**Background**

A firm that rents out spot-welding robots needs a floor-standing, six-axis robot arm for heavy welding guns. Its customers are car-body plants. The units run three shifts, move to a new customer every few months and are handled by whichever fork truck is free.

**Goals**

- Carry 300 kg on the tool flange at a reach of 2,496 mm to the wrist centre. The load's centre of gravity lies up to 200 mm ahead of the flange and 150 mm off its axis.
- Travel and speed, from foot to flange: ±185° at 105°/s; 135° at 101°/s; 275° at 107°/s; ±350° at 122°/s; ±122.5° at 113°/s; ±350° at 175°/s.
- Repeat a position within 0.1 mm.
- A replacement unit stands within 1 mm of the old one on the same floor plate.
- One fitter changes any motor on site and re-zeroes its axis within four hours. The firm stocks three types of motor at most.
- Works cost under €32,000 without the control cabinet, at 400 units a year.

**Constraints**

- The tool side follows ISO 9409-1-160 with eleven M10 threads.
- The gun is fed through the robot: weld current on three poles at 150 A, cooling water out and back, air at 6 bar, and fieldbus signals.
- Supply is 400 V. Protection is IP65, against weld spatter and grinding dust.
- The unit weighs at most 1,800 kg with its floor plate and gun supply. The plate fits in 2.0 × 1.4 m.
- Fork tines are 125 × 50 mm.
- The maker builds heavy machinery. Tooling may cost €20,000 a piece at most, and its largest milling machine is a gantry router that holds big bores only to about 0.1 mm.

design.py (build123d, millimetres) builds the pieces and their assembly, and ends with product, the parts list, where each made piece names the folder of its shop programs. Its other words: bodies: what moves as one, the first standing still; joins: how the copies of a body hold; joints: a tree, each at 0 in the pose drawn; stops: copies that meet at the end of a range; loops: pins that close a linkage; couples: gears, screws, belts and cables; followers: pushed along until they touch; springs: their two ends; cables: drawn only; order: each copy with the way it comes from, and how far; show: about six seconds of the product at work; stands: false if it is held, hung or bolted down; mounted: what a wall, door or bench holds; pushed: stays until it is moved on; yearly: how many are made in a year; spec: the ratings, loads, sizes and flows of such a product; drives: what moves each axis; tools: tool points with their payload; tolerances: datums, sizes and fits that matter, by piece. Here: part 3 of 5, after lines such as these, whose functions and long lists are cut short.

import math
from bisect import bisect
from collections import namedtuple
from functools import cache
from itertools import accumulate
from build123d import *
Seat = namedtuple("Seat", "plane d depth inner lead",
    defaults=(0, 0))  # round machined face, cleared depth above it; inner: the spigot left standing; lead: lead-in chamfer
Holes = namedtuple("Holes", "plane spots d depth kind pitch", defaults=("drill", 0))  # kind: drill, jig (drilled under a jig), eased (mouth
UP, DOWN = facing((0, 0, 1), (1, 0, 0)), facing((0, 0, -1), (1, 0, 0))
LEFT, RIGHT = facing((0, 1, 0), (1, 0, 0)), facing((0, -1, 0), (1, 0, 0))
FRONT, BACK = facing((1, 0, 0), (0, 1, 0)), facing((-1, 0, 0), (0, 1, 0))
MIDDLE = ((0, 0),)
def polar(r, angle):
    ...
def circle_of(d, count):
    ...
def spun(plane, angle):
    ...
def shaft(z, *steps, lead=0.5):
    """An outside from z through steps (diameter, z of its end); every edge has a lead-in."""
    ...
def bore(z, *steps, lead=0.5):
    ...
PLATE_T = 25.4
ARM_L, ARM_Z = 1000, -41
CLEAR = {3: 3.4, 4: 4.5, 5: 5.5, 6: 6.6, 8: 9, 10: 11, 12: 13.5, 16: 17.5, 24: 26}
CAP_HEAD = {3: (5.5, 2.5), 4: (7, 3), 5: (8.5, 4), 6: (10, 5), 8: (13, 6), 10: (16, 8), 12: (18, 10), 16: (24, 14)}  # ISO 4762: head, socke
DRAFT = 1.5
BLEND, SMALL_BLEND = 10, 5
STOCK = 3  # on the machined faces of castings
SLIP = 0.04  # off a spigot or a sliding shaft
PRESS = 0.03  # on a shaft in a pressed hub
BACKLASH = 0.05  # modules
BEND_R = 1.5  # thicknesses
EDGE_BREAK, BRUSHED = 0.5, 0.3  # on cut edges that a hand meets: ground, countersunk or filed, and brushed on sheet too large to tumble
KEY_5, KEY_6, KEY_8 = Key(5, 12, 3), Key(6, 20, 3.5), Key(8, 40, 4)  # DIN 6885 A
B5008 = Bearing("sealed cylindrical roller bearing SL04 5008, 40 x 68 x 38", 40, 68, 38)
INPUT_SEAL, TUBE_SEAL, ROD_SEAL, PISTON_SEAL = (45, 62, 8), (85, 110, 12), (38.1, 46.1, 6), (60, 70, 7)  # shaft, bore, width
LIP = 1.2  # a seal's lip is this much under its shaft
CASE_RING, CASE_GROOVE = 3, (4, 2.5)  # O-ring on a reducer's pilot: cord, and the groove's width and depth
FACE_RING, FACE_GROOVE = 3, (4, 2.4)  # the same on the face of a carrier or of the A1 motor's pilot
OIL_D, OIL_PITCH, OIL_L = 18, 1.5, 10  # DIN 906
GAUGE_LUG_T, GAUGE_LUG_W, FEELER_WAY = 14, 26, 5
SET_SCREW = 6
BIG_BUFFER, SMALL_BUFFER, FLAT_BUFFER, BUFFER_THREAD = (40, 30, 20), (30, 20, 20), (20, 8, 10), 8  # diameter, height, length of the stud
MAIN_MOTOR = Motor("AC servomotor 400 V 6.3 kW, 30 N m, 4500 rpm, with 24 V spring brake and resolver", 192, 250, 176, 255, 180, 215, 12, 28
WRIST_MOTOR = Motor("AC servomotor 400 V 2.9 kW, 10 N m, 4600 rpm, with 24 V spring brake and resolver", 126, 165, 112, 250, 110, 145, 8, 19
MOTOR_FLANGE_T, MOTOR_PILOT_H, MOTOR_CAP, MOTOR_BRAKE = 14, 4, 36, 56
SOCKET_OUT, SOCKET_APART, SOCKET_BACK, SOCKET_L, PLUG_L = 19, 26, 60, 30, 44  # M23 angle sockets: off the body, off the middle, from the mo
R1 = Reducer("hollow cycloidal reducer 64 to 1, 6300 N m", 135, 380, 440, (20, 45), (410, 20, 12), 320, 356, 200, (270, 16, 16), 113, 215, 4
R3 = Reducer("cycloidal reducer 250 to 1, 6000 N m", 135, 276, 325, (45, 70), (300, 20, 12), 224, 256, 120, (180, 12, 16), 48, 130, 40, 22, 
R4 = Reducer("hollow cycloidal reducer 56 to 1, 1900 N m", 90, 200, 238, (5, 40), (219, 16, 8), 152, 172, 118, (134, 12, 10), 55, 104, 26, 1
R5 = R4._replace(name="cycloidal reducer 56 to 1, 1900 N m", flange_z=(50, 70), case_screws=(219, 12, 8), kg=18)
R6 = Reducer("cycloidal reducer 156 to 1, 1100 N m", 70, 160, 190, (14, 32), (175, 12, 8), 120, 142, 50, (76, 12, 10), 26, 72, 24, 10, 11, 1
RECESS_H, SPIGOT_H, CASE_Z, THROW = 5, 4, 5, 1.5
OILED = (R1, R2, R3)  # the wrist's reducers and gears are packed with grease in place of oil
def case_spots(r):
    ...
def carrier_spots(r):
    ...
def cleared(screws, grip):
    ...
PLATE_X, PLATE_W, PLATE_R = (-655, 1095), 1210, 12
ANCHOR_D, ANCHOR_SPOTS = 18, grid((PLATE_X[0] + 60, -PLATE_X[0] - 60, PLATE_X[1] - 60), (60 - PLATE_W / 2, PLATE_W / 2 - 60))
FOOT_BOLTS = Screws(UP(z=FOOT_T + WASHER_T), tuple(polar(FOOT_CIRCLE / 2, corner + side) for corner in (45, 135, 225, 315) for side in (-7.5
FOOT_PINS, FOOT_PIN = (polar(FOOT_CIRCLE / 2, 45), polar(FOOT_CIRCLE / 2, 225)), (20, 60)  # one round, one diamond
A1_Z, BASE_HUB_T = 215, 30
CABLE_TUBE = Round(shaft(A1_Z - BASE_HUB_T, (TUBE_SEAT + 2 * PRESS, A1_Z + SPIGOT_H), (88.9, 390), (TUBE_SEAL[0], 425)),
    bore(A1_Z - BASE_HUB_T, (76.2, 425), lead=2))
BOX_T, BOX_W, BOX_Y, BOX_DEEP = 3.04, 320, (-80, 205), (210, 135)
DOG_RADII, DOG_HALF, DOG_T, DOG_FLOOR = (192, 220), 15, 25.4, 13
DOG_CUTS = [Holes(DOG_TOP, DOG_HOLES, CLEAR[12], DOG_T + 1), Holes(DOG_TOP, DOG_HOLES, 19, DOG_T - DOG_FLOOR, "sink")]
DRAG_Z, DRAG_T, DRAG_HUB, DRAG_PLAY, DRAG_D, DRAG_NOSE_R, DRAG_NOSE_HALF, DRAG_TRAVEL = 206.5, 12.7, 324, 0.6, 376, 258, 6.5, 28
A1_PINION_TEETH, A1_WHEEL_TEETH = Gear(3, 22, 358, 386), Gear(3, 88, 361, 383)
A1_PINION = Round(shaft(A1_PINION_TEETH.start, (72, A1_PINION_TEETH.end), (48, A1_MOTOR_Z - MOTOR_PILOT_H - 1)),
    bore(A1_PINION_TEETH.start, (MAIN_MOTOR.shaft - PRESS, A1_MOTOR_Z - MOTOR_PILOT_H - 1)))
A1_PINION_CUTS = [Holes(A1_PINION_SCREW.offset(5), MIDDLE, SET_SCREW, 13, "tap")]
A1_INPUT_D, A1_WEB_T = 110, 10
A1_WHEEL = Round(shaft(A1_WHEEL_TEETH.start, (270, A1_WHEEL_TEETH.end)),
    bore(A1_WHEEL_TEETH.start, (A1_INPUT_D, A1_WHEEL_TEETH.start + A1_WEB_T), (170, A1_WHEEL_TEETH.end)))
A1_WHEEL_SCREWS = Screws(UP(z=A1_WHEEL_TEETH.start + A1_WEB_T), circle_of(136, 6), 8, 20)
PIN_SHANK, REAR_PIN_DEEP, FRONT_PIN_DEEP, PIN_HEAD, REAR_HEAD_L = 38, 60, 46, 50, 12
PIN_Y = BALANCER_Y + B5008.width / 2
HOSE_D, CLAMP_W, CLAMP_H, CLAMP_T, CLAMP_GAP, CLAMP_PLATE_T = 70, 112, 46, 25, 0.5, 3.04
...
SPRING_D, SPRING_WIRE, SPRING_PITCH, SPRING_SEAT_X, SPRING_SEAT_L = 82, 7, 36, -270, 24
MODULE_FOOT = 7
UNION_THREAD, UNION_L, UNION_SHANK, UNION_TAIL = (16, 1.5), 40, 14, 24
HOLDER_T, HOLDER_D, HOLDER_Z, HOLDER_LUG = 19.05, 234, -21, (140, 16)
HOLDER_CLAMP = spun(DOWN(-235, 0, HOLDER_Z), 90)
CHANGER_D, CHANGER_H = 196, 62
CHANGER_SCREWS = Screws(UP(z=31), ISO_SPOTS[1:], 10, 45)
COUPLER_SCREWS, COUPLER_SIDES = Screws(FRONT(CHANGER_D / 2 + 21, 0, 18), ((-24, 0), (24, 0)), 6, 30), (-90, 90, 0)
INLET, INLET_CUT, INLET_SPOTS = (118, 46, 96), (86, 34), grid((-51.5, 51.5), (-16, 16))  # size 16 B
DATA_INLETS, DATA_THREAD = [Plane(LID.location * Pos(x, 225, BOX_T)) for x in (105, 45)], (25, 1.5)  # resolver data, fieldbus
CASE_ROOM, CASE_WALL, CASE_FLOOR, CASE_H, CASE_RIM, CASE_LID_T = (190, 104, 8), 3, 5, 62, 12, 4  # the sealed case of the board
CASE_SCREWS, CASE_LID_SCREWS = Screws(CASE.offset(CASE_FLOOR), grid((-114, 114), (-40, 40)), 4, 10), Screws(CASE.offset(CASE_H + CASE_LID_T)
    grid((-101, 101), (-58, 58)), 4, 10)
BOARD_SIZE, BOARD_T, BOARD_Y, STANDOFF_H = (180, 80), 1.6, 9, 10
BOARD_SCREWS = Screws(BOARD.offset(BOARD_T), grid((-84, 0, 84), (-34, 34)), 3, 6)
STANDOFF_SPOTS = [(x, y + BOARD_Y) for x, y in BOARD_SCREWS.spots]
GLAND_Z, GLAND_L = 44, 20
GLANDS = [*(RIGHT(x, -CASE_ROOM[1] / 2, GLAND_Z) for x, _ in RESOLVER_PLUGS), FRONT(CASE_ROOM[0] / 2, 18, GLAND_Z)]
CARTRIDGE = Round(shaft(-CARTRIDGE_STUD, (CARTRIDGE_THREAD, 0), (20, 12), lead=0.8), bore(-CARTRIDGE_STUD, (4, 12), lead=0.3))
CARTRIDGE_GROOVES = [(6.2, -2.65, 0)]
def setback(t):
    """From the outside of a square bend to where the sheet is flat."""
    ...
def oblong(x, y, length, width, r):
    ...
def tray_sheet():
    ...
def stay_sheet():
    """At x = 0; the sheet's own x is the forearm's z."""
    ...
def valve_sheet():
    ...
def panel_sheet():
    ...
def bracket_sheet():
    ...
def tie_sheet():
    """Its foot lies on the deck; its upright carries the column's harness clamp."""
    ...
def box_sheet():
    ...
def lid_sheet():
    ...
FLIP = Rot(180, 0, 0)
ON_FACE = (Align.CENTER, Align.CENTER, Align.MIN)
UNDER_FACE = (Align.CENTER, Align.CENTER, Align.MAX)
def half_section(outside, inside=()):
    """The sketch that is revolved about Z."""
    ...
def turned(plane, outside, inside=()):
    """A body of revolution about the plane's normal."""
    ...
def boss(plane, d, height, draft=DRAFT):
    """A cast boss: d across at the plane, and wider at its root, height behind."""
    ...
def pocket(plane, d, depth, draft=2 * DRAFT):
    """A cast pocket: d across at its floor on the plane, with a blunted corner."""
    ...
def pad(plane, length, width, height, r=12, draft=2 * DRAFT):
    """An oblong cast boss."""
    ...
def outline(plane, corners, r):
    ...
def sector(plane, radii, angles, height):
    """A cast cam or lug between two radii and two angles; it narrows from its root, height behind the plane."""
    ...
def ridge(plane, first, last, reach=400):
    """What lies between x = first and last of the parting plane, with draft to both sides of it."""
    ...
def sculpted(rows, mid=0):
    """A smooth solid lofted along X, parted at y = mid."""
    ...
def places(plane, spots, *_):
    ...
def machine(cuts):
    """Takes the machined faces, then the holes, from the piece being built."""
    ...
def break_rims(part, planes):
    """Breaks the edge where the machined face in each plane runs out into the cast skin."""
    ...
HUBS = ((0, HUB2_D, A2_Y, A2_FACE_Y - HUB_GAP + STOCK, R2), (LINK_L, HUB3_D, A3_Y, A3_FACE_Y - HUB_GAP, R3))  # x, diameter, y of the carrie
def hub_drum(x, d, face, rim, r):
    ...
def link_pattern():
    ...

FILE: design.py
def link_core():
    """The hollow of the arm, open into the arch over the A2 hub and the pocket over the A3 hub, and the slot for the counterbalance's eye."""
    with BuildPart() as core:
        add(sculpted(LINK_ROOM, LINK_MID))
        for hub in HUBS:
            add(hub_drum(*hub).moved(Pos(0, -1, 0)), mode=Mode.SUBTRACT)
        with BuildSketch(A2_CARRIER_SCREWS.plane.offset(STOCK - 0.5)):
            with Locations((-60, 0)):
                SlotCenterToCenter(120, ARCH_D)
        extrude(amount=200)
        add(pocket(A3_CARRIER_SCREWS.plane.offset(STOCK), EYE_POCKET_D, 150))
        add(turned(HARNESS_EXIT, ((HARNESS_EXIT_D, -50), (HARNESS_EXIT_D, 50))))
        with BuildSketch(FRONT_PIN.offset(-10)):
            with Locations((-40, 10)):
                RectangleRounded(240, 150, 50)
        extrude(amount=PIN_Y + 10 - EAR_Y[0])
        add(boss(FRONT_PIN.offset(STOCK), PIN_HEAD - 4, 16, 10), mode=Mode.SUBTRACT)
    return core.part


def make_link_arm():
    with BuildPart() as link:
        add(link_pattern())
        add(link_core(), mode=Mode.SUBTRACT)
        machine(LINK_CUTS)
        break_rims(link, LINK_RIMS)
    return link.part


def forearm_pattern():
    with BuildPart() as arm:
        add(sculpted(ARM_ROWS))
        add(ridge(RIGHT(), ARM_BACK - STOCK - 2, NOSE_X + STOCK + 3), mode=Mode.INTERSECT)
        add(turned(RIGHT(), ((DRUM_D - 90, -30), (DRUM_D - 14, -12), (DRUM_D + 2, 0), (DRUM_D - 3, STOCK - A3_FACE_Y))))  # round the A3 reducer
        add(sector(RIGHT(y=STOP3_Y - 16), (STOP3_R - 18, STOP3_R + 20), STOP3_SECTOR, 16 - STOP3_Y))  # the A3 stop cam
        add(sector(LEFT(y=12), (STOP3_R - 60, STOP3_R + 20), (-STOP3_SECTOR[1], -STOP3_SECTOR[0]), 12))
        add(sector(RIGHT(y=A3_FACE_Y + 4), (STOP3_R - 60, STOP3_R), (STOP3_SECTOR[0] + 1, STOP3_SECTOR[1] - 1), -4 - A3_FACE_Y))
        add([pad(LEFT(0, ARM_SIDE + STOCK, -5), 328, 204, 60, 20), pad(PANEL_FOOT.offset(STOCK), 50, 90, 24)])
        fillet(arm.edges(Select.NEW), SMALL_BLEND)
    return arm.part


def forearm_cores():
    with BuildPart() as room:
        add(sculpted(ARM_ROOM))
        add(turned(RIGHT(), ((R3.body + 22, -DRUM_Y), (R3.body + 30, 8 - DRUM_Y), (R3.body + 30, 50), (DRUM_D - 8, 62), (DRUM_D - 8, 120))), mode=Mode.SUBTRACT)
        add(turned(FRONT(NOSE_X, 0, ARM_Z), ((R4.body - 2 * STOCK, -40), (R4.body - 2 * STOCK, 60))))
        for plane in (A4_MOTOR, A5_MOTOR):
            add(turned(plane, ((WRIST_MOTOR.pilot - 2 * STOCK, -25), (WRIST_MOTOR.pilot - 2 * STOCK, 50))))
            add(turned(plane, ((40, -80), (40, 0))))
        add(pocket(A3_MOTOR.offset(-40), 150, 80))
    deep = A3_FLOOR_Y - A3_FACE_Y
    return [room.part, turned(RIGHT(0, A3_FACE_Y),
            ((R3.body + 2, -deep), (R3.body + 6, 2 - deep), (R3.body + 6, -17), (R3.body - 2 * STOCK, -12), (R3.body - 2 * STOCK, 40)))]


def make_forearm():
    with BuildPart() as arm:
        add(forearm_pattern())
        for core in forearm_cores():
            add(core, mode=Mode.SUBTRACT)
        machine(ARM_CUTS)
        break_rims(arm, ARM_RIMS)
    return arm.part


def neck_pattern():
    with BuildPart() as neck:
        add(turned(LEFT(), ((HEAD_D - 2, -HEAD_Y - STOCK), (HEAD_D + 1, 0), (HEAD_D - 2, HEAD_Y + STOCK), (R5.recess + 10, HEAD_Y + STOCK),
                (R5.recess + 6, HEAD_Y + SPIGOT_H + STOCK))))
        with BuildSketch(Plane.XY):
            with BuildLine():
                flare = ThreePointArc((NECK_X + NECK_FLANGE_T + 4, 57), (NECK_X + 42, 50), (NECK_X + 75, NECK_D / 2))
                Polyline(flare @ 1, (-55, NECK_D / 2), (-55, 0), (NECK_X - 12, 0), (NECK_X - 12, NECK_FLANGE_D / 2),
                    (NECK_X + NECK_FLANGE_T + STOCK, NECK_FLANGE_D / 2), flare @ 0)
            make_face()
        revolve(axis=Axis.X)
        fillet(neck.edges(Select.NEW), BLEND)
        add(ridge(RIGHT(), NECK_X - SPIGOT_H - STOCK - 2, HEAD_D), mode=Mode.INTERSECT)
        add(pad(RIGHT(NECK_CARTRIDGE.origin.X + 1 - GAUGE_LUG_T / 2, -NECK_LUG_R), GAUGE_LUG_T + 2, GAUGE_LUG_W, 30, 3, DRAFT))  # the gauge lug
    return neck.part


def neck_core():
    with BuildPart() as core:
        add(turned(LEFT(), ((CHAMBER_D - 11, -85), (CHAMBER_D - 6, 0), (CHAMBER_D - 11, 85))))
        add(turned(BACK(), ((42, 0), (42, 45 - NECK_X))))
    return core.part


def make_wrist_neck():
    with BuildPart() as neck:
        add(neck_pattern())
        add(neck_core(), mode=Mode.SUBTRACT)
        machine([*NECK_CUTS, NECK_BACK_FACE])
        break_rims(neck, NECK_RIMS)
    return neck.part


def hand_pattern():
    with BuildPart() as hand:
        add(sculpted(tuple((x, right, left, low, high, n, lean) for x, low, high, right, left, n, lean in HAND_ROWS)).rotate(Axis.X, -90))
        add(ridge(UP(), HAND_X[0], HAND_X[1] + STOCK + 3), mode=Mode.INTERSECT)
        with BuildPart() as cheek:
            with BuildSketch(LEFT(y=CHEEK_Y[0] - 5)):
                Circle(CHEEK_D / 2)
                Polygon(polar(CHEEK_D / 2 - 0.5, 56), polar(CHEEK_D / 2 - 0.5, -56), (176, -30), (176, 30), align=None)
            extrude(amount=70)
            add(ridge(spun(UP(), 90), CHEEK_Y[0] - 2, CHEEK_Y[1] + STOCK + 2), mode=Mode.INTERSECT)
            extrude(outline(UP(), ((CHEEK_D / 2, 108), (180, 96), (180, 120), (CHEEK_D / 2, 120)), 0), 130, both=True, mode=Mode.SUBTRACT)
        loft([outline(HAND_BOSS.offset(z), ((-z, -half), (-z, half), (front, half), (front, -half)), 2)
            for z, front, half in ((-20, -19, GAUGE_LUG_W / 2 + 20), (8, -17, GAUGE_LUG_W / 2))])  # the gauge boss
    return hand.part


def hand_cores():
    floor, step = A6_X - R6.length - 1 + STOCK, A6_X - R6.flange_z[1] + STOCK
    return [turned(LEFT(), ((R5.body - 2 * STOCK, HEAD_Y + 2), (R5.body - 2 * STOCK, CHEEK_Y[1] + 50))),
        turned(FRONT(), ((36, CROSS_X), (36, floor), (R6.body - 12, floor), (R6.body - 2 * STOCK, floor + 3), (R6.body - 2 * STOCK, step),
            (R6.flange - 4, step), (R6.flange - 4, HAND_X[1] + 60))) + turned(RIGHT(CROSS_X), ((SLEEVE_D - 7, -24), (SLEEVE_D - 7, SIDE_Y + 50)))]


def make_swing_frame():
    with BuildPart() as hand:
        add(hand_pattern())
        add(hand_cores(), mode=Mode.SUBTRACT)
        machine(HAND_CUTS)
    return hand.part


def side_outline(y, less=0):
    """The teardrop of the side case, y to the right of the wrist centre."""
    with BuildSketch(RIGHT(y=-y)) as sketch:
        with BuildLine():
            arc = ThreePointArc(*[polar(SIDE_R - less, a) for a in (82, 180, -82)])
            FilletPolyline(arc @ 1, (SIDE_END[0] - less, less - SIDE_END[1]), (SIDE_END[0] - less, SIDE_END[1] - less), arc @ 0, radius=22 - less)
        make_face()
    return sketch.sketch


def side_case_pattern():
    with BuildPart() as case:
        loft([side_outline(SIDE_Y - STOCK), side_outline(SIDE_RIM + STOCK, 1.2)])
        add(pad(RIGHT(GAUGE_LUG_W / 2 - A5_GAUGE_R, -SIDE_Y - GAUGE_LUG_T), 2 * GAUGE_LUG_W, GAUGE_LUG_W, GAUGE_LUG_T + STOCK))  # the gauge lug
        add([pocket(RIGHT(x, -SIDE_FLOOR - STOCK), d - 8, 30) for x, d in SIDE_ROOMS], mode=Mode.SUBTRACT)
    return case.part


def make_side_case():
    with BuildPart() as case:
        add(side_case_pattern())
        machine(SIDE_CASE_CUTS)
    return case.part


def side_cover_pattern():
    with BuildPart() as cover:
        loft([side_outline(SIDE_RIM - STOCK, 1), side_outline(SIDE_RIM + SIDE_COVER_T, 2)])
        fillet(cover.edges().group_by(Axis.Y)[0], 6)
    return cover.part


def make_side_cover():
    with BuildPart() as cover:
        add(side_cover_pattern())
        machine(SIDE_COVER_CUTS)
    return cover.part


def dome(wall):
    with BuildPart() as body:
        with BuildSketch(Plane.XZ) as section:
            with BuildLine():
                r = CHEEK_D / 2 + 1 - wall
                crown = TangentArc((0, DOME_H - wall), (r - 1.2, DOME_EDGE - wall), tangent=(1, 0))
                Polyline(crown @ 1, (r, -STOCK - wall), (0, -STOCK - wall), crown @ 0)
            make_face()
            fillet(section.vertices().sort_by_distance((r, DOME_EDGE))[0], 20 - wall)
        revolve(axis=Axis.Z)
    return body.part


def dome_core():
    with BuildPart() as core:
        add(dome(DOME_WALL))
        add([pad(spun(DOWN(1.03 * x, 1.03 * y, DOME_POST - STOCK), -math.degrees(math.atan2(y, x))), 24, 18, 40, 8, DRAFT) for x, y in DOME_SCREWS.spots],
            mode=Mode.SUBTRACT)  # posts for the screws
    return core.part

def make_wrist_cover():
    with BuildPart() as cover:
        add(dome(0))
        add(dome_core(), mode=Mode.SUBTRACT)
        machine(DOME_CUTS)
    return cover.part


def eye_outline(y, less):
    with BuildSketch(LEFT(y=y)) as sketch:
        Circle(EYE_D / 2 - less)
        Rectangle(EYE_REACH + 2 - less / 2, EYE_NECK + 2 - 2 * less, align=(Align.MIN, Align.CENTER))
        fillet(sketch.vertices().filter_by_position(Axis.X, 0, EYE_D / 2), EYE_BLEND + less)
    return sketch.sketch


def eye_pattern():
    with BuildPart() as eye:
        loft([eye_outline(y, less) for y, less in ((-EYE_W / 2, 4), (4 - EYE_W / 2, 0.5), (0, 0), (EYE_W / 2 - 4, 0.5), (EYE_W / 2, 4))], ruled=True)
        add(turned(LEFT(), ((B5008.outside - 4, -EYE_W / 2), (B5008.outside - 6, 0), (B5008.outside - 4, EYE_W / 2))), mode=Mode.SUBTRACT)
        add(turned(FRONT(), ((EYE_NECK - 14, 38), (EYE_NECK, 48), (EYE_NECK, EYE_REACH + 2), (0, EYE_REACH + STOCK))))
    return eye.part


EYE_CUTS = [Seat(LEFT(y=-EYE_W / 2), B5008.outside - PRESS, EYE_W, 40, 0.5), Seat(FRONT(EYE_REACH), EYE_NECK + 14, STOCK + 1),
    Holes(FRONT(EYE_REACH), MIDDLE, STUD, 46, "tap", THREAD_PITCH)]


def make_balancer_eye():
    with BuildPart() as eye:
        add(eye_pattern())
        machine(EYE_CUTS)
    return eye.part


# ---------------------------------------------------------------- turned pieces

def cut_grooves(grooves):
    for d, z0, z1 in grooves:
        add(turned(Plane.XY, ((-d, z0), (-d, z1))) if d < 0 else turned(Plane.XY, ((d + 10, z0), (d + 10, z1)), ((d, z0), (d, z1))), mode=Mode.SUBTRACT)


def cut_reliefs(reliefs):
    for d, z0, z1, r in reliefs:
        with BuildSketch(Plane.XZ) as relief:
            with Locations((d / 2, z0)):
                RectangleRounded(d, z1 - z0, r, align=Align.MIN)
        revolve(relief.sketch, Axis.Z, mode=Mode.SUBTRACT)


def key_place(key, d, z):
    return Pos(d / 2 - key.sunk, 0, z) * Rot(0, 90, 0)


def key_height(key):
    return min(key.width, 7)


def keyway_reach(key, d):
    return round(d / 2 - key.sunk + key_height(key) + 0.3, 1)


def key_body(key):
    with BuildPart() as body:
        with BuildSketch():
            SlotOverall(key.length, key.width)
        extrude(amount=key_height(key))
    return body.part


def cut_keyseats(keys):
    add([key_body(key).moved(key_place(key, d, z)) for key, d, z in keys], mode=Mode.SUBTRACT)


def cut_keyway(key, d):
    Box(keyway_reach(key, d), key.width, 2 * ARM_L, align=(Align.MIN, Align.CENTER, Align.CENTER), mode=Mode.SUBTRACT)


def half_tooth(module, teeth, r):
    """Half the angle that an involute tooth of 20 degrees spans at radius r."""
    pitch, pressure = module * teeth / 2, math.radians(20)
    here = math.acos(min(pitch * math.cos(pressure) / r, 1))
    return math.degrees((math.pi / 2 - BACKLASH) * module / (2 * pitch) + math.tan(pressure) - pressure - math.tan(here) + here)


def cut_teeth(gear):
    pitch = gear.module * gear.teeth / 2
    root, tip = pitch - 1.25 * gear.module, pitch + 1.05 * gear.module
    foot = max(pitch * math.cos(math.radians(20)), root)
    with BuildSketch(Plane.XY.offset(gear.start)) as gaps:
        with BuildSketch(mode=Mode.PRIVATE) as gap:
            with BuildLine():
                flanks = [[polar(r, side * (180 / gear.teeth - half_tooth(gear.module, gear.teeth, r))) for r in (root, foot, pitch, tip)] for side in (-1, 1)]
                for flank in flanks:
                    ThreePointArc(*flank[1:])
                    if foot > root:
                        Line(*flank[:2])
                ThreePointArc(flanks[0][0], (root, 0), flanks[1][0])
                Polyline(flanks[0][3], (tip + 0.3, 0), flanks[1][3])
            make_face()
        with PolarLocations(0, gear.teeth, 180 / gear.teeth):
            add(gap.sketch)
    extrude(gaps.sketch, gear.end - gear.start, dir=(0, 0, 1), mode=Mode.SUBTRACT)


def make_cable_tube():
    with BuildPart() as tube:
        revolve(half_section(*CABLE_TUBE), Axis.Z)
    return tube.part


def make_a1_wheel():
    with BuildPart() as wheel:
        revolve(half_section(*A1_WHEEL), Axis.Z)
        machine([cleared(A1_WHEEL_SCREWS, A1_WEB_T)])
        cut_teeth(A1_WHEEL_TEETH)
    return wheel.part


def keyed_gear(blank, gear, key, cuts=()):
    with BuildPart() as wheel:
        revolve(half_section(*blank), Axis.Z)
        cut_keyway(key, blank.inside[1][0])
        machine(cuts)
        cut_teeth(gear)
    return wheel.part


def make_a1_pinion():
    return keyed_gear(A1_PINION, A1_PINION_TEETH, KEY_8, A1_PINION_CUTS)


def make_a4_wheel():
    return keyed_gear(A4_WHEEL, A4_WHEEL_TEETH, KEY_6)


def make_a5_wheel():
    return keyed_gear(A5_WHEEL, A5_WHEEL_TEETH, KEY_6)


def pinion_shaft(blank, gear, keys, grooves=()):
    with BuildPart() as pinion:
        revolve(half_section(*blank), Axis.Z)
        cut_grooves(grooves)
        cut_keyseats(keys)
        cut_teeth(gear)
    return pinion.part


def make_a4_pinion():
    return pinion_shaft(A4_PINION, A4_PINION_TEETH, PINION_KEYS, [PINION_GROOVE])


def make_a5_pinion():
    return pinion_shaft(A5_PINION, A5_PINION_TEETH, PINION_KEYS, [PINION_GROOVE])


def make_transfer_pinion():
    return pinion_shaft(TRANSFER, TRANSFER_TEETH, TRANSFER_KEYS)


def make_idler_gear():
    with BuildPart() as idler:
        revolve(half_section(*IDLER), Axis.Z)
        cut_teeth(IDLER_TEETH)
    return idler.part


def make_idler_pin():
    with BuildPart() as pin:
        revolve(half_section(*IDLER_PIN), Axis.Z)
        cut_grooves([IDLER_GROOVE])
    return pin.part


def make_coupling():
    with BuildPart() as coupling:
        revolve(half_section(*COUPLING), Axis.Z)
        cut_keyway(KEY_6, WRIST_MOTOR.shaft)
        machine(COUPLING_CUTS)
    return coupling.part


def make_connecting_shaft():
    with BuildPart() as part:
        revolve(half_section(*LONG_SHAFT), Axis.Z)
        cut_keyseats(LONG_SHAFT_KEYS)
    return part.part


def make_a5_hollow_shaft():
    with BuildPart() as part:
        revolve(half_section(*A5_TUBE), Axis.Z)
        cut_keyseats(A5_TUBE_KEYS)
    return part.part


def make_a6_shaft():
    with BuildPart() as part:
        revolve(half_section(*A6_SHAFT), Axis.Z)
        cut_keyseats(A6_SHAFT_KEYS)
    return part.part


def make_wrist_gear_housing():
    with BuildPart() as housing:
        revolve(half_section(*GEARBOX), Axis.Z)
        machine(GEARBOX_CUTS)
    return housing.part


def make_trunnion():
    with BuildPart() as trunnion:
        revolve(half_section(*TRUNNION), Axis.Z)
        machine(TRUNNION_CUTS)
    return trunnion.part


def make_bearing_sleeve():
    with BuildPart() as sleeve:
        revolve(half_section(*SLEEVE), Axis.Z)
    return sleeve.part


def make_tool_flange():
    with BuildPart() as flange:
        revolve(half_section(*FLANGE), Axis.Z)
        machine(FLANGE_CUTS)
    return flange.part


def make_gauge_cartridge():
    with BuildPart() as cartridge:
        revolve(half_section(*CARTRIDGE), Axis.Z)
        cut_grooves(CARTRIDGE_GROOVES)
    return cartridge.part


def make_balancer_barrel():
    with BuildPart() as barrel:
        revolve(half_section(*BARREL), Axis.Z)
        cut_grooves(BARREL_GROOVES)
    return barrel.part


def make_balancer_cap():
    with BuildPart() as cap:
        revolve(half_section(*CAP), Axis.Z)
        cut_reliefs(CAP_RELIEFS)
        cut_grooves(CAP_GROOVES)
        machine(CAP_CUTS)
    return cap.part


def make_balancer_gland():
    with BuildPart() as gland:
        revolve(half_section(*GLAND), Axis.Z)
        cut_grooves(GLAND_GROOVES)
        machine(GLAND_CUTS)
    return gland.part


def make_piston_rod():
    with BuildPart() as rod:
        revolve(half_section(*PISTON_ROD), Axis.Z)
        cut_reliefs(ROD_RELIEFS)
    return rod.part


def make_piston():
    with BuildPart() as piston:
        revolve(half_section(*PISTON), Axis.Z)
        cut_grooves(PISTON_GROOVES)
        machine(PISTON_CUTS)
    return piston.part


def make_rear_pin():
    with BuildPart() as pin:
        revolve(half_section(*REAR_PIN_ROUND), Axis.Z)
        machine(REAR_PIN_CUTS)
    return pin.part


def make_front_pin():
    with BuildPart() as pin:
        revolve(half_section(*FRONT_PIN_ROUND), Axis.Z)
        machine(FRONT_PIN_CUTS)
    return pin.part


# ---------------------------------------------------------------- plate and sheet

def rounded_outline(corners):
    with BuildSketch() as sketch:
        Polygon(*[c[:2] for c in corners], align=None)
        for x, y, r in (c for c in corners if len(c) > 2 and c[2]):
            fillet(sketch.vertices().sort_by_distance((x, y))[0], r)
    return sketch.sketch


def sheet_face(corners, holes):
    with BuildSketch() as sketch:
        add(rounded_outline(corners))
        for hole in holes:
            if isinstance(hole, list):
                add(rounded_outline(hole), mode=Mode.SUBTRACT)
            else:
                with Locations(hole[:2]):
                    Circle(hole[2] / 2, mode=Mode.SUBTRACT)
    return sketch.sketch


def hinge_of(flange):
    return Pos(*flange.start) * Rot(0, 0, math.degrees(math.atan2(flange.end[1] - flange.start[1], flange.end[0] - flange.start[0])))


def bend_axis(place, flange, t):
    return place * hinge_of(flange) * Pos(0, 0, setback(t) if flange.angle > 0 else -BEND_R * t)


def folded_place(place, flange, t):
    axis = bend_axis(place, flange, t)
    return axis * Rot(flange.angle, 0, 0) * axis.inverse() * place * hinge_of(flange)


def flat_part(face, t, brushed):
    with BuildPart() as flat:
        extrude(sheet_face(face.corners, face.holes), t, dir=(0, 0, 1))
        if brushed:
            chamfer([edge for skin in flat.faces().filter_by(Axis.Z) for edge in skin.outer_wire().edges()], BRUSHED)
    return flat.part


def bend_section(length, t, brushed):
    with BuildSketch(Plane.XZ) as section:
        Rectangle(length, t, align=Align.MIN)
        if brushed:
            chamfer(section.vertices(), BRUSHED)
    return section.sketch


def fold(face, place, t, brushed):
    """Adds a flat face, then each of its flanges with its bend."""
    add(flat_part(face, t, brushed).moved(place))
    for flange in face.flanges:
        section, bend = bend_section(math.dist(flange.start, flange.end), t, brushed), Plane(bend_axis(place, flange, t))
        start, end = place * hinge_of(flange), folded_place(place, flange, t)
        revolve(section.moved(start), Axis(bend.origin, bend.x_dir * flange.angle), abs(flange.angle))
        if brushed:  # the skins run on unbroken into the bend
            extrude(section.moved(start), BRUSHED, dir=-Plane(start).y_dir)
            extrude(section.moved(end), BRUSHED, dir=Plane(end).y_dir)
        fold(flange, end, t, brushed)


def folded(sheet, brushed=False):
    """A sheet piece, with its first face on z = 0."""
    with BuildPart() as part:
        fold(sheet, Pos(), sheet.t, brushed)
    return part.part


def make_hose_housing():
    return folded(tray_sheet(), brushed=True)


def make_housing_stay():
    return folded(stay_sheet(), brushed=True)


def make_valve_plate():
    return folded(valve_sheet(), brushed=True)


def make_union_panel():
    return folded(panel_sheet())


def make_conduit_bracket():
    return folded(bracket_sheet())


def make_harness_bracket():
    return folded(tie_sheet())


def make_connector_box():
    return folded(box_sheet(), brushed=True)


def make_box_lid():
    return folded(lid_sheet(), brushed=True)


def plate_outline():
    return rounded_outline(oblong(sum(PLATE_X) / 2, 0, PLATE_X[1] - PLATE_X[0], PLATE_W, PLATE_R))


PLATE_CUTS = [Holes(UP(z=PLATE_T), FOOT_BOLTS.spots, FOOT_BOLTS.d, PLATE_T + 6, "tap"),
    Holes(UP(z=PLATE_T), FOOT_PINS, FOOT_PIN[0] - 0.02, PLATE_T + 1, "ream"), Holes(UP(z=PLATE_T), ANCHOR_SPOTS, ANCHOR_D, PLATE_T + 1, "eased")]


def make_floor_plate():
    with BuildPart() as plate:
        extrude(plate_outline(), PLATE_T)
        chamfer(plate.edges().group_by(Axis.Z)[-1], EDGE_BREAK)
        machine(PLATE_CUTS)
    return plate.part


def clamp_outline():
    with BuildSketch() as sketch:
        add(rounded_outline(((-CLAMP_W / 2, 0, 3), (CLAMP_W / 2, 0, 3), (CLAMP_W / 2, CLAMP_H - CLAMP_GAP), (-CLAMP_W / 2, CLAMP_H - CLAMP_GAP))))
        with Locations((0, CLAMP_H)):
            Circle(HOSE_D / 2, mode=Mode.SUBTRACT)
    return sketch.sketch


CLAMP_FOOT = spun(RIGHT(z=CLAMP_T / 2), 90)
CLAMP_STANDS = (CLAMP_FOOT.location * FLIP).inverse()
CLAMP_CUTS, GUIDE_CUTS = [Holes(CLAMP_FOOT, CLAMP_SPOTS, CLEAR[8], CLAMP_H)], [Holes(CLAMP_FOOT, CLAMP_SPOTS, 8, 25, "tap")]


def make_clamp_half():
    with BuildPart() as clamp:
        extrude(clamp_outline(), CLAMP_T)
        machine(CLAMP_CUTS)
    return clamp.part


def clamp_plate_outline():
    return sheet_face(oblong(0, 0, CLAMP_T, CLAMP_W - 4, 3), [(*spot, CLEAR[8]) for spot in CLAMP_SPOTS])


def make_clamp_plate():
    with BuildPart() as plate:
        extrude(clamp_plate_outline(), CLAMP_PLATE_T)
    return plate.part


def dog_outline():
    with BuildSketch() as sketch:
        with BuildLine():
            arcs = [ThreePointArc(*[polar(r, a) for a in (-DOG_HALF, 0, DOG_HALF)]) for r in DOG_RADII]
            for end in (0, 1):
                Line(arcs[0] @ end, arcs[1] @ end)
        make_face()
        fillet(sketch.vertices(), 3)
    return sketch.sketch


def make_stop_dog():
    with BuildPart() as dog:
        extrude(dog_outline(), DOG_T, dir=(0, 0, 1))
        machine(DOG_CUTS)
    return dog.part


def drag_outline():
    with BuildSketch() as sketch:
        Circle(DRAG_D / 2)
        Polygon((0, 0), *[polar(DRAG_NOSE_R, 180 + way * DRAG_NOSE_HALF) for way in (-1, 1)], align=None)
        fillet(sketch.vertices().filter_by(lambda corner: corner.X < 0), 5)
        Circle(DRAG_HUB / 2 + DRAG_PLAY, mode=Mode.SUBTRACT)
    return sketch.sketch


def make_drag_ring():
    with BuildPart() as drag_ring:
        extrude(drag_outline(), DRAG_T)
    return drag_ring.part


def guide_outline():
    return sheet_face(((-CLAMP_W / 2, 0, 3), (CLAMP_W / 2, 0, 3), (CLAMP_W / 2, 100, 36), (-CLAMP_W / 2, 100, 36)), [(0, CLAMP_H, HOSE_D + 2)])


def make_hose_guide():
    with BuildPart() as guide:
        extrude(guide_outline(), CLAMP_T)
        machine(GUIDE_CUTS)
    return guide.part


def holder_outline():
    with BuildSketch() as sketch:
        Circle(HOLDER_D / 2)
        Rectangle(HOLDER_LUG[0], 2 * HOLDER_LUG[1], align=(Align.MIN, Align.CENTER))
        Rectangle(CLAMP_W / 2 + 4 - HOLDER_CLAMP.origin.X, 44, align=(Align.MAX, Align.CENTER))
        fillet(sketch.vertices(), 4)
        Circle(FLANGE.outside[-2][0] / 2 + 0.02, mode=Mode.SUBTRACT)
        Rectangle(HOLDER_D, 4, align=(Align.MIN, Align.CENTER), mode=Mode.SUBTRACT)
    return sketch.sketch


HOLDER_CUTS = [Holes(LEFT(HOLDER_LUG[0] - 13, HOLDER_LUG[1], HOLDER_T / 2), MIDDLE, CLEAR[8], HOLDER_LUG[1] - 1.5),
    Holes(RIGHT(HOLDER_LUG[0] - 13, -HOLDER_LUG[1], HOLDER_T / 2), MIDDLE, 8, HOLDER_LUG[1] + 1, "tap"),
    Holes(HOLDER_CLAMP.offset(HOLDER_Z), CLAMP_SPOTS, 8, HOLDER_T + 3, "tap")]


def make_hose_holder():
    with BuildPart() as holder:
        extrude(holder_outline(), HOLDER_T)
        chamfer(holder.faces().filter_by(Axis.Z).edges(), BRUSHED)
        machine(HOLDER_CUTS)
    return holder.part


def make_resolver_board():
    with BuildPart() as board:
        extrude(sheet_face(oblong(0, 0, *BOARD_SIZE, 0), [(x, y, 3.2) for x, y in BOARD_SCREWS.spots]), BOARD_T)
    return board.part


# ---------------------------------------------------------------- bought drive units

def ring(outside, inside, z0, z1):
    with BuildPart() as part:
        revolve(half_section(((outside, z0), (outside, z1)), ((inside, z0), (inside, z1))), Axis.Z)
    return part.part


def pins(spots, d, z0, z1):
    return [ring(d, 0, z0, z1).moved(Pos(*spot)) for spot in spots]


def rear_plate(r):
    return r.plate + 2 * r.disc + 3


def crank_spots(r, turn=0):
    return [polar(r.cranks / 2, turn + 120 * k) for k in range(3)]


def case_groove(r):
    """On the pilot that goes into the casting."""
    z = r.flange_z[0] - 4 - CASE_GROOVE[0] if r is R5 else r.flange_z[1] + 4
    return r.body - 2 * CASE_GROOVE[1], z, z + CASE_GROOVE[0]


def make_reducer_case(r, tapped_spots=(), d=0, z0=0, z1=0, closed=False, cuts=()):
    with BuildPart() as case:
        steps = [(r.body, r.flange_z[0]), (r.flange, r.flange_z[1]), (r.body, r.length)][r.flange_z[0] == CASE_Z:]
        revolve(half_section(shaft(CASE_Z, *[(d - SLIP, z) for d, z in steps], lead=1),
                bore(CASE_Z, (r.race, r.plate), (r.race - 8, rear_plate(r)), (r.race, r.length))), Axis.Z)
        add(pins(case_spots(r), CLEAR[r.case_screws[2]], *r.flange_z), mode=Mode.SUBTRACT)
        cut_grooves([case_groove(r)])
        if closed:
            add(ring(r.race + 2, 0, r.length - 3, r.length))
        if tapped_spots:
            add(pins(tapped_spots, d, z0, z1), mode=Mode.SUBTRACT)
        machine(cuts)
    return case.part


@cache
def make_reducer_carrier(r):
    with BuildPart() as carrier:
        revolve(half_section(shaft(0, (r.carrier, r.plate)), bore(0, (r.recess, RECESS_H), (r.bore, 12), (r.bore + 5, 16), (r.bore, r.plate))), Axis.Z)
        add(pins(crank_spots(r, 60), round(0.3 * r.cranks), r.plate, rear_plate(r)))
        add(ring(r.carrier, r.bore, rear_plate(r), rear_plate(r) + r.bearing))
        add(pins(crank_spots(r), round(0.18 * r.cranks), r.plate - 6, r.length), mode=Mode.SUBTRACT)
        add(pins(carrier_spots(r), r.carrier_screws[2], 0, r.plate - 8), mode=Mode.SUBTRACT)
        if r in OILED:
            add(ring(r.recess + 20, r.recess + 20 - 2 * FACE_GROOVE[0], 0, FACE_GROOVE[1]), mode=Mode.SUBTRACT)
    return carrier.part


def make_reducer_crank(r):
    """Its two throws carry the discs; the spur wheel is drawn at its pitch circle."""
    with BuildPart() as crank:
        add(ring(round(0.18 * r.cranks), 0, r.plate - 6, r.length - 4))
        for k, x in enumerate((THROW, -THROW)):
            add(pins([(x, 0)], round(0.28 * r.cranks), r.plate + 1 + k * (r.disc + 1), r.plate + (k + 1) * (r.disc + 1)))
        add(ring(r.cranks - r.bore + 2, 0, rear_plate(r) + r.bearing + 1, r.length - 4))
    return crank.part


def make_reducer_disc(r):
    with BuildPart() as disc:  # drawn at the pitch circle of its lobes
        add(ring(r.race - 8.2 - 2 * THROW, r.bore + 2 * THROW, 0, r.disc))
        add(pins(crank_spots(r), round(0.28 * r.cranks), 0, r.disc) + pins(crank_spots(r, 60), round(0.3 * r.cranks) + 2 * THROW + 1, 0, r.disc), mode=Mode.SUBTRACT)
    return disc.part


def make_reducer_input(r, before=(), after=(), start=8, hollow=0):
    """The input shaft runs in the carrier's two plates, located in the first; before and after are the steps of its ends."""
    with BuildPart() as part:
        land, core = r.bore - 0.06, r.bore - 3
        outside = shaft(start, *before, (land, 12.03), (r.bore + 4.6, 15.97), (land, r.plate), (core, rear_plate(r)), (land, rear_plate(r) + r.bearing),
            *(after or [(core, r.length - 4)]))
        revolve(half_section(outside, ((hollow, start), (hollow, outside[-1][1]))), Axis.Z)
    return part.part


def make_a1_input():
    seat = A1_WHEEL_TEETH.start - A1_Z
    with BuildPart() as part:
        add(make_reducer_input(R1, after=[(A1_INPUT_D, seat - 13), (156, seat), (A1_INPUT_D - SLIP, seat + A1_WEB_T)], hollow=94))
        add(pins(A1_WHEEL_SCREWS.spots, 8, seat - 13, seat), mode=Mode.SUBTRACT)
    return part.part


def make_socket_input(r, face, waist=()):
    """The input of A2 and A3, with a keyed socket for the shaft of the motor, whose flange lies at z = face."""
    end = face - RECESS_H
    with BuildPart() as part:
        add(make_reducer_input(r, after=[*waist, (INPUT_SEAL[0], end)]))
        add(ring(MAIN_MOTOR.shaft + 0.02, 0, face - MAIN_MOTOR.reach - 1, end), mode=Mode.SUBTRACT)
        with Locations((0, 0, face - MAIN_MOTOR.reach - 1)):
            Box(keyway_reach(KEY_8, MAIN_MOTOR.shaft), KEY_8.width, MAIN_MOTOR.reach, align=(Align.MIN, Align.CENTER, Align.MIN), mode=Mode.SUBTRACT)
    return part.part


def make_keyed_input(r, key, d, z, **ends):
    with BuildPart() as part:
        add(make_reducer_input(r, **ends))
        add(key_body(key).moved(key_place(key, d, z)))
    return part.part


def make_a4_input():
    return make_keyed_input(R4, KEY_6, A4_WHEEL_BORE, R4.length + 11.5,
        after=[(A4_INPUT_D, R4.length + 1), (A4_WHEEL_BORE + PRESS, A4_X - A4_WHEEL_TEETH.start)], hollow=A4_INPUT_BORE)


def make_a5_input():
    return make_keyed_input(R5, KEY_6, BIG_MITRE.bore, -8, before=[(BIG_MITRE.bore + PRESS, BIG_MITRE.back - HEAD_Y)], start=BIG_MITRE.front - HEAD_Y)


def make_a6_input():
    apex = A6_X - CROSS_X
    return make_keyed_input(R6, KEY_5, SMALL_MITRE.bore, apex - MITRE_KEY_AT,
        after=[(R6.bore - 3, apex - SMALL_MITRE.back), (SMALL_MITRE.bore + PRESS, apex - SMALL_MITRE.front)])


def motor_rooms(m):
    """The diameter of the stator, and the z at which stator, brake and resolver begin."""
    return round(0.88 * m.body), 34, m.length - MOTOR_CAP - MOTOR_BRAKE, m.length - MOTOR_CAP


def make_motor_case(m):
    d, stator, brake, cap = motor_rooms(m)
    with BuildPart() as case:
        with BuildSketch():
            Rectangle(m.flange, m.flange)
            Circle(m.corner / 2, mode=Mode.INTERSECT)
            with Locations(*circle_of(m.circle, 4)):
                Circle(CLEAR[m.screw] / 2, mode=Mode.SUBTRACT)
        extrude(amount=MOTOR_FLANGE_T)
        for z0, z1, less in ((MOTOR_FLANGE_T, stator + 8, 0), (stator + 8, brake - 4, 5), (brake - 4, cap, 0)):
            with BuildSketch(Plane.XY.offset(z0)) as section:
                Rectangle(m.body - less, m.body - less)
                across = m.circle - CAP_HEAD[m.screw][0] - 4 - less
                Rectangle(across, across, rotation=45, mode=Mode.INTERSECT)
                fillet(section.vertices(), 6)
            extrude(amount=z1 - z0)
        with BuildSketch(Plane.XY.offset(stator + 8)):  # cooling ribs
            with PolarLocations(m.body / 2 - 2, 4):
                with GridLocations(0, m.body / 8, 1, 3):
                    Rectangle(4, 5)
        extrude(amount=brake - stator - 12)
        revolve(half_section(((0.8 * m.body, cap), (0.76 * m.body, m.length - 6), (0.76 * m.body - 12, m.length))), Axis.Z)
        revolve(half_section(shaft(-MOTOR_PILOT_H, (m.pilot - SLIP, 1))), Axis.Z)
        seat = 2 * m.shaft + 10
        revolve(half_section(bore(-MOTOR_PILOT_H, (m.shaft + 3, 6), (seat, 22), (d, brake - 16), (seat, brake), (0.7 * m.body, cap - 6), (52, m.length - 6),
                lead=0)), Axis.Z, mode=Mode.SUBTRACT)
    return case.part


def make_motor_stator(m):
    d, stator, brake, cap = motor_rooms(m)
    with BuildPart() as part:  # the stack with its winding heads
        revolve(half_section(shaft(stator - 10, (d - 14, stator + 8), (d, brake - 36), (d - 14, brake - 18), lead=2),
                bore(stator - 10, (m.body / 2 + 2, brake - 18), lead=2)), Axis.Z)
    return part.part


def make_motor_rotor(m):
    d, stator, brake, cap = motor_rooms(m)
    with BuildPart() as rotor:
        revolve(half_section(shaft(-m.reach, (m.shaft, -RECESS_H), (m.shaft + 2, 22), (m.shaft + 8, stator + 8), (m.body / 2, brake - 36),
                (m.shaft + 8, brake - 16), (m.shaft + 2, brake + 4), (0.6 * m.body, brake + 10), (m.shaft, cap), (30, m.length - 10))), Axis.Z)
        add(key_body(m.key).moved(key_place(m.key, m.shaft, 4 + m.key.length / 2 - m.reach)))
    return rotor.part


def make_motor_brake(m):
    d, stator, brake, cap = motor_rooms(m)
    return ring(0.7 * m.body, m.shaft + 8, brake + 10.3, cap - 6)


def make_motor_resolver(m):
    return ring(52, 31, m.length - MOTOR_CAP + 4, m.length - 8)


@cache
def make_motor_socket():
    with BuildPart() as socket:
        revolve(half_section(shaft(-14, (26, SOCKET_L - 8), (23, SOCKET_L), lead=1)), Axis.Z)
        add(turned(BACK(), ((22, 0), (22, SOCKET_OUT - 3), (26, SOCKET_OUT - 3), (26, SOCKET_OUT))))
    return socket.part


def make_motor_plug():
    with BuildPart() as plug:
        revolve(half_section(shaft(-8, (28, 10), (25, 30), (20, PLUG_L), lead=1), ((23, -8), (23, 0), (0, 0), (0, PLUG_L))), Axis.Z)
    return plug.part

@cache
def make_mitre_gear(g):
    """A straight mitre gear: the cone's apex at the origin, the hub toward +z."""
    cone, lean = g.module * g.teeth / math.sqrt(2), math.sqrt(0.5)
    small, root = 1 - g.face / cone, -1.25 * g.module

    def on_back_cone(height, across=0.0, share=1.0):
        r = (cone + height) * lean
        return Vector(*polar(r, math.degrees(across / r)), (cone - height) * lean) * share

    flank = [(h, math.radians(half_tooth(g.module, g.teeth / lean, cone + h)) * (cone + h) - 0.04) for h in (root - 0.5, -0.6 * g.module, 0, 0.5 * g.module, g.module)]
    corners = [Vector((cone + h) * lean, side * w, (cone - h) * lean) for side in (-1, 1) for h, w in flank[::-side]]
    tooth = Solid.make_loft([Wire.make_polygon([c * share for c in corners]) for share in (small + 0.004, 0.996)], ruled=True)
    toe, heel, rim = on_back_cone(root, share=small), on_back_cone(root), on_back_cone(root - 2 * g.module)
    with BuildPart() as gear:
        revolve(half_section(((2 * (toe.X - g.front + toe.Z), g.front), (2 * toe.X, toe.Z), (2 * heel.X, heel.Z), (2 * rim.X, rim.Z), (g.hub, rim.Z),
                (g.hub, g.back - 0.5), (g.hub - 1, g.back)), ((g.bore, g.front), (g.bore, g.back))), Axis.Z)
        add([tooth.rotate(Axis.Z, 360 * k / g.teeth) for k in range(g.teeth)])
        cut_keyway(g.key, g.bore)
    return gear.part


# ---------------------------------------------------------------- other bought parts

def race(b, share):
    return b.bore + share * (b.outside - b.bore)


@cache
def make_inner_ring(b):
    with BuildPart() as part:
        revolve(half_section(((race(b, 0.32), 0), (race(b, 0.32), b.width)), bore(0, (b.bore, b.width), lead=0.3)), Axis.Z)
        with Locations((0, 0, b.width / 2)):
            Torus(race(b, 0.5) / 2, 0.15 * (b.outside - b.bore) + 0.02, mode=Mode.SUBTRACT)
    return part.part


@cache
def make_outer_ring(b):
    """The outer ring, with the balls and seals that it carries."""
    with BuildPart() as part:
        revolve(half_section(shaft(0, (b.outside, b.width), lead=0.3),
                bore(0, (race(b, 0.72), 0.3), (race(b, 0.32) + 0.04, b.width - 0.3), (race(b, 0.72), b.width), lead=0)), Axis.Z)
        with Locations((0, 0, b.width / 2)):
            Torus(race(b, 0.5) / 2, 0.15 * (b.outside - b.bore))
    return part.part


@cache
def make_seal(d, outside, width):
    with BuildPart() as seal:
        revolve(half_section(shaft(0, (outside, width)),
                ((outside - 3, 0), (outside - 3, width - 2.5), (d + 5, width - 2.5), (d + 5, 0.5), (d + 2, 0.5), (d, 1.2), (d, 3.2), (d + 3, width))), Axis.Z)
    return seal.part


def make_circlip(groove, t, _):
    with BuildPart() as clip:
        with BuildSketch():
            with Locations((0.5, 0)):
                Circle(groove / 2 + 2.1)
            Circle(groove / 2, mode=Mode.SUBTRACT)
            Rectangle(groove, 3, align=(Align.MAX, Align.CENTER), mode=Mode.SUBTRACT)
        extrude(amount=t)
    return clip.part


def hexagon(z, across):
    with BuildSketch(Plane.XY.offset(z)) as sketch:
        RegularPolygon(across / 2, 6, major_radius=False)
    return sketch.sketch


@cache
def make_cap_screw(d, length):
    head, socket = CAP_HEAD[d]
    with BuildPart() as screw:
        revolve(half_section(((d - 1, -length), (d, 0.5 - length), (d, 0), (head, 0), (head, 0.9 * d), (0.88 * head, d))), Axis.Z)
        extrude(hexagon(d, socket), -0.55 * d, mode=Mode.SUBTRACT)
    return screw.part


def make_set_screw():
    with BuildPart() as screw:
        revolve(half_section(shaft(-SET_SCREW, (SET_SCREW, 0), lead=0.6)), Axis.Z)
        extrude(hexagon(0, 3), -2.3, mode=Mode.SUBTRACT)
    return screw.part


def make_foot_bolt():
    with BuildPart() as bolt:
        extrude(hexagon(0, 36), 15)
        revolve(half_section(((36, 0), (42, 2.2), (42, 12.8), (36, 15))), Axis.Z, mode=Mode.INTERSECT)
        revolve(half_section(shaft(-FOOT_BOLTS.length, (FOOT_BOLTS.d, 1), lead=0.6)), Axis.Z)
    return bolt.part


def make_nut(d, across, height):
    with BuildPart() as nut:
        extrude(hexagon(0, across), height)
        Hole(d / 2)
    return nut.part


def make_standoff():
    with BuildPart() as standoff:
        extrude(hexagon(0, 5.5), STANDOFF_H)
        add(ring(3, 0, -BOX_T, 0))
        add(ring(3, 0, 3, STANDOFF_H), mode=Mode.SUBTRACT)
    return standoff.part


def make_dowel(d, length):
    return turned(Plane.XY, shaft(0, (d, length), lead=1))


def make_diamond_pin(p):
    """Its head is relieved along x, the way to the round pin or pilot, so that the distance between the two may stray."""
    flank = [(p.land / 2, -math.sqrt(p.head ** 2 - p.land ** 2) / 2), (0.3 * p.head, 0), (p.land / 2, math.sqrt(p.head ** 2 - p.land ** 2) / 2)]
    with BuildPart() as pin:
        revolve(half_section(shaft(0, (p.shank, p.deep), (p.head, p.length), lead=1)), Axis.Z)
        with BuildSketch(Plane.XY.offset(p.deep)):
            with PolarLocations(0, 2):
                Polygon(*flank[::-1], (p.head, -p.head), (p.head, p.head), align=None)
        extrude(amount=p.length, mode=Mode.SUBTRACT)
    return pin.part


def make_oil_plug():
    with BuildPart() as plug:
        revolve(half_section(shaft(-OIL_L, (OIL_D, 0), lead=0.9)), Axis.Z)
        extrude(hexagon(0, 8), -5, mode=Mode.SUBTRACT)
    return plug.part


def make_buffer(d, height, stud_length):
    return turned(Plane.XY, shaft(-stud_length, (BUFFER_THREAD, 0.5), (d, height), lead=1))


def make_tee():
    """Its stud points down; one port looks along x, the other two both ways along y."""
    with BuildPart() as tee:
        revolve(half_section(shaft(-14, (PORT_THREAD[0], 0), (28, TEE_H))), Axis.Z)
        extrude(hexagon(0, 32), 14)
        with Locations((0, 0, TEE_H)):
            Box(TEE_D, TEE_D, TEE_D)
        add([ring(8, 0, -14, TEE_H), turned(FRONT(z=TEE_H), ((10, -6), (10, 5), (TEE_PORT, 5), (TEE_PORT, TEE_D / 2)))], mode=Mode.SUBTRACT)
        add(turned(LEFT(z=TEE_H), ((GAUGE_THREAD, -TEE_D / 2), (GAUGE_THREAD, -9.5), (5, -9.5), (5, 9.5), (GAUGE_THREAD, 9.5), (GAUGE_THREAD, TEE_D / 2))),
            mode=Mode.SUBTRACT)
    return tee.part


def make_accumulator():
    with BuildPart() as flask:
        for wall, mode in ((0, Mode.ADD), (7, Mode.SUBTRACT)):
            with BuildPart(mode=mode) as shell:
                with Locations((0, 0, FLASK_NECK + FLASK_L / 2)):
                    Cylinder(FLASK_D / 2 - wall, FLASK_L - 2 * wall)
                fillet(shell.edges().filter_by(GeomType.CIRCLE), 44 - wall)
        revolve(half_section(shaft(-12, (TEE_PORT, 0), (32, FLASK_NECK + 5))), Axis.Z)
        add(ring(FLASK_D + 3, FLASK_D - 4, FLASK_NECK + FLASK_L / 2 - 3, FLASK_NECK + FLASK_L / 2 + 3))
        extrude(hexagon(FLASK_NECK + FLASK_L - 2, 22), 14)
        add(ring(10, 0, -12, FLASK_NECK + 12), mode=Mode.SUBTRACT)
    return flask.part


def make_gauge():
    return turned(Plane.XY, shaft(-8, (GAUGE_THREAD, 0), (18, 14), (63, 42), lead=1), ((0, -8), (0, 39), (57, 39), (57, 42)))


def make_port_cap(height):
    with BuildPart() as cap:
        revolve(half_section(shaft(-8, (GAUGE_THREAD, 1))), Axis.Z)
        extrude(hexagon(0, 19), height)
    return cap.part


def make_o_ring(d, cord):
    with BuildPart() as o_ring:
        Torus((d + cord) / 2, cord / 2)
    return o_ring.part


def make_flange_cap():
    d, height = FLANGE_CAP
    return turned(Plane.XY, shaft(-height, (d + 0.4, 0)), bore(-height, (d - 2.6, -1.5), (0, 0), lead=0))


def make_guide_band():
    with BuildPart() as band:
        add(ring(*GUIDE_BAND))
        Box(BARREL_BORE, 2, PISTON_L, align=(Align.MIN, Align.CENTER, Align.CENTER), mode=Mode.SUBTRACT)
    return band.part


def make_u_cup(d, outside, width):
    """Its lips spread toward the oil at z = 0."""
    middle = (d + outside) / 2
    return turned(Plane.XY, ((middle, width / 2), (middle + 2, 0), (outside - 1, 0), (outside + LIP, 1), (outside, 3.5), (outside, width)),
        ((middle - 2, 0), (d + 1, 0), (d - LIP, 1), (d, 3.5), (d, width)))


def make_grommet():
    with BuildPart() as grommet:
        revolve(half_section(shaft(-2.2, (GROMMET + 8, 0), (GROMMET, STAY_T), (GROMMET + 3, STAY_T + 2.2)), bore(-2.2, (GROMMET - 8, STAY_T + 2.2), lead=1)), Axis.Z)
    return grommet.part


def make_lead_bush(hole, d, length):
    return turned(Plane.XY, shaft(-length, (hole + LIP, 0), lead=1.5), bore(-length, (d, 0), lead=1.5))


def make_bellows():
    """Folded up, as it stands with the rod nearly home."""
    length, folds = round(CRANK.length) - EYE_REACH - HEAD_END + 11, 14
    wave = [(80 if k % 2 else 56, 14 + k * (length - 20) / (2 * folds)) for k in range(2 * folds + 1)]
    return turned(Plane.XY, ((66, 0), *[(d + 8, z) for d, z in wave], (ROD_D + 6, length - 4), (ROD_D + 6, length)),
        ((58.2, 0), (58.2, 12.5), *[(d - 8, z) for d, z in wave], (ROD_D - 1.1, length - 6), (ROD_D - 1.1, length)))


def carried(stations, across):
    """Planes square to a run of (point, direction), which don't twist from one to the next."""
    planes, last = [], Vector(stations[0][1]).normalized()
    for point, way in stations:
        way, across = Vector(way).normalized(), Vector(across)
        across -= (last + way) * (across.dot(way) / (1 + last.dot(way)))
        planes.append(Plane(point, across, way))
        last = way
    return planes


def planes_along(path, count, across):
    return carried([(path @ (k / count), path % (k / count)) for k in range(count + 1)], across)


def through_clamp(plane, half=24):
    return [plane.from_local_coords((x, 0, CLAMP_H)) for x in (-half, half)]


@cache
def conduit_path():
    """From over the column's harness clamp, out of the hatch, down the left flank and round the back."""
    left, right = through_clamp(LEFT_CLAMP)[::-1], through_clamp(RIGHT_CLAMP)
    with BuildLine() as path:
        Spline((-8, 19, 696), (-72, 108, 776), (-190, 182, 716), left[0], tangents=((-0.15, 0.4, 0.9), -LEFT_CLAMP.x_dir), tangent_scalars=(1, 1))
        Line(*left)
        Spline(left[1], (-490, 146, 528), (-566, 0, 515), (-562, -170, 498), (-478, -304, 484), right[0], tangents=(-LEFT_CLAMP.x_dir, RIGHT_CLAMP.x_dir),
            tangent_scalars=(1, 1))
        Line(*right)
    return path.wire()


@cache
def loop_path(start=HOSE_MOUTH, end=HOSE_MOUTH):
    near, far = (LOOP_X, LOOP_Y + LOOP_R, HOSE_Z), (LOOP_X, LOOP_Y - LOOP_R, HOSE_Z)
    with BuildLine() as path:
        Line((start, *near[1:]), near)
        ThreePointArc(near, (LOOP_X - LOOP_R, LOOP_Y, HOSE_Z), far)
        Line(far, (end, *far[1:]))
    return path.wire()


def make_corrugated(path, across):
    planes = planes_along(path, 4 * round(path.length / 32), across)
    outside = [Wire.make_circle(HOSE_D / 2 - 3 * (k % 2), plane) for k, plane in enumerate(planes)]
    inside = [Wire.make_circle(HOSE_D / 2 - 5, plane) for plane in planes[::2]]
    skins = [face for wires in (outside, inside) for face in Shell.make_loft(wires, ruled=True).faces()]
    with BuildPart() as hose:
        add(Solid(Shell([*skins, Face(outside[0], [inside[0]]), Face(outside[-1], [inside[-1]])])).fix(), clean=False)
    return hose.part


def make_return_spring():
    path, step = loop_path(SPRING_SEAT_X - SPRING_WIRE / 2, GUIDE_X - CLAMP_T / 2 - SPRING_WIRE / 2), 18
    planes = planes_along(path, 360 // step * round(path.length / SPRING_PITCH), (0, 0, 1))
    points = [plane.from_local_coords(polar(SPRING_D / 2, step * k)) for k, plane in enumerate(planes)]
    ways = [plane.from_local_coords((*polar(math.pi * SPRING_D, step * k + 90), SPRING_PITCH)) - plane.origin for k, plane in enumerate(planes)]
    wires = [Wire.make_circle(SPRING_WIRE / 2, Plane(point, point - plane.origin, way)) for point, way, plane in zip(points, ways, planes)]
    skins = [Face.make_surface_from_curves(a.edge(), b.edge()) for a, b in zip(wires, wires[1:])]
    with BuildPart() as spring:
        add(Solid(Shell([*skins, Face(wires[0]), Face(wires[-1])])).fix(), clean=False)
    return spring.part


def make_union(way):
    """A bulkhead fitting; way is its bore, or 0 in a pole for weld current or a shut valve."""
    with BuildPart() as union:
        extrude(hexagon(0, 27), 12)
        revolve(half_section(shaft(-UNION_TAIL, (13, -UNION_SHANK), (UNION_THREAD[0], 0), (22, UNION_L), lead=1)), Axis.Z)
        if way:
            Hole(way / 2)
    return union.part


def make_module(_, length, height, depth, slices):
    """A valve island or bus module: a row of slices on a foot, with its ports on top."""
    pitch = (length - 28) / slices
    with BuildPart() as module:
        Box(length, height, MODULE_FOOT, align=ON_FACE)
        with GridLocations(pitch, 0, slices, 1):
            Box(pitch - 2, height - 4, depth, align=ON_FACE)
        with Locations((0, 0, depth)):
            with GridLocations(pitch, height / 3, slices, 2):
                Cylinder(4, 4, align=ON_FACE)
        with GridLocations(length - 14, 0, 2, 1):
            Hole(CLEAR[5] / 2)
    return module.part


def coupler_places():
    return [Rot(0, 0, side) * place for side in COUPLER_SIDES for place in places(*COUPLER_SCREWS)]


def make_tool_changer():
    with BuildPart() as changer:  # its locking piston and balls are inside the spigot
        with BuildSketch():
            RegularPolygon(CHANGER_D / 2, 8, major_radius=False, rotation=22.5)
        extrude(amount=CHANGER_H)
        revolve(half_section(shaft(1 - ISO_RECESS, (ISO_PILOT - SLIP, 1), (116, CHANGER_H + 14), (104, CHANGER_H + 26), (112, CHANGER_H + 38), lead=1)), Axis.Z)
        add(ring(84, 0, 1 - ISO_RECESS, CHANGER_H - 12), mode=Mode.SUBTRACT)
        with Locations(*[(x, y, CHANGER_H) for x, y in CHANGER_SCREWS.spots]):
            CounterBoreHole(CLEAR[10] / 2, 9, CHANGER_H - CHANGER_SCREWS.plane.origin.Z)
        add(pins(ISO_SPOTS[:1], 10.03, 0, 14) + [ring(COUPLER_SCREWS.d, 0, -32, 0).moved(place) for place in coupler_places()], mode=Mode.SUBTRACT)
    return changer.part


def make_changer_module(out, width, height, count):
    """It sits on a flat of the changer, toward +x, with its couplings or contacts on top."""
    with BuildPart() as module:
        with Locations((CHANGER_D / 2 + out / 2, 0, 4)):
            Box(out, width, height, align=ON_FACE)
        fillet(module.edges().filter_by(Axis.Z).group_by(Axis.X)[-1], 10)
        with Locations((CHANGER_D / 2 + out / 2, 0, 4 + height)):
            with GridLocations(out / 2, width / count, 1 + (out > 80), count):
                Cylinder(width / count / 3, 20, align=ON_FACE)
        with Locations(*places(COUPLER_SCREWS.plane.offset(out - 21), COUPLER_SCREWS.spots)):
            CounterBoreHole(CLEAR[6] / 2, 5.5, out - 21)
    return module.part


def make_inlet():
    """The bulkhead housing with its hood latched on."""
    length, width, height = INLET
    with BuildPart() as inlet:
        extrude(sheet_face(oblong(0, 0, length, width, 4), [(x, y, CLEAR[4]) for x, y in INLET_SPOTS]), 5)
        extrude(rounded_outline(oblong(0, 0, length - 26, width - 2, 6)), 30)
        add(pad(UP(z=height - 14), length - 34, width - 8, height - 44, 8))
        add(ring(34, 0, height - 14, height))
        Box(INLET_CUT[0] - 4, INLET_CUT[1] - 2, 14, align=UNDER_FACE)
    return inlet.part


def make_data_inlet():
    with BuildPart() as inlet:
        revolve(half_section(shaft(-11, (DATA_THREAD[0], 0), (28, 40), (20, 58), lead=1)), Axis.Z)
        extrude(hexagon(0, 30), 6)
    return inlet.part


def round_room(z, outside, inside=None):
    """The outline that runs round the board case's room at a distance."""
    length, width, r = CASE_ROOM
    with BuildSketch(Plane.XY.offset(z)) as sketch:
        for more, mode in ((outside, Mode.ADD), (inside, Mode.SUBTRACT))[:1 + bool(inside)]:
            RectangleRounded(length + 2 * more, width + 2 * more, r + more if more < CASE_RIM else 6, mode=mode)
    return sketch.sketch


def make_board_case():
    with BuildPart() as case:
        extrude(sheet_face(oblong(0, 0, 244, 96, 6), [(x, y, CLEAR[4]) for x, y in CASE_SCREWS.spots]), CASE_FLOOR)
        extrude(round_room(0, CASE_WALL), CASE_H)
        extrude(round_room(CASE_H, CASE_RIM), -8)
        add([turned(gland, shaft(0, (17, 7), (15, GLAND_L), lead=1)) for gland in GLANDS])
        extrude(round_room(CASE_FLOOR, 0), CASE_H, mode=Mode.SUBTRACT)
        extrude(round_room(CASE_H, 4.5, 1.5), -2, mode=Mode.SUBTRACT)
        add([turned(gland, ((7, -1), (7, GLAND_L))) for gland in GLANDS], mode=Mode.SUBTRACT)
        add(pins(CASE_LID_SCREWS.spots, 4, CASE_H - 8, CASE_H) + pins(STANDOFF_SPOTS, 3, 1, CASE_FLOOR), mode=Mode.SUBTRACT)
    return case.part
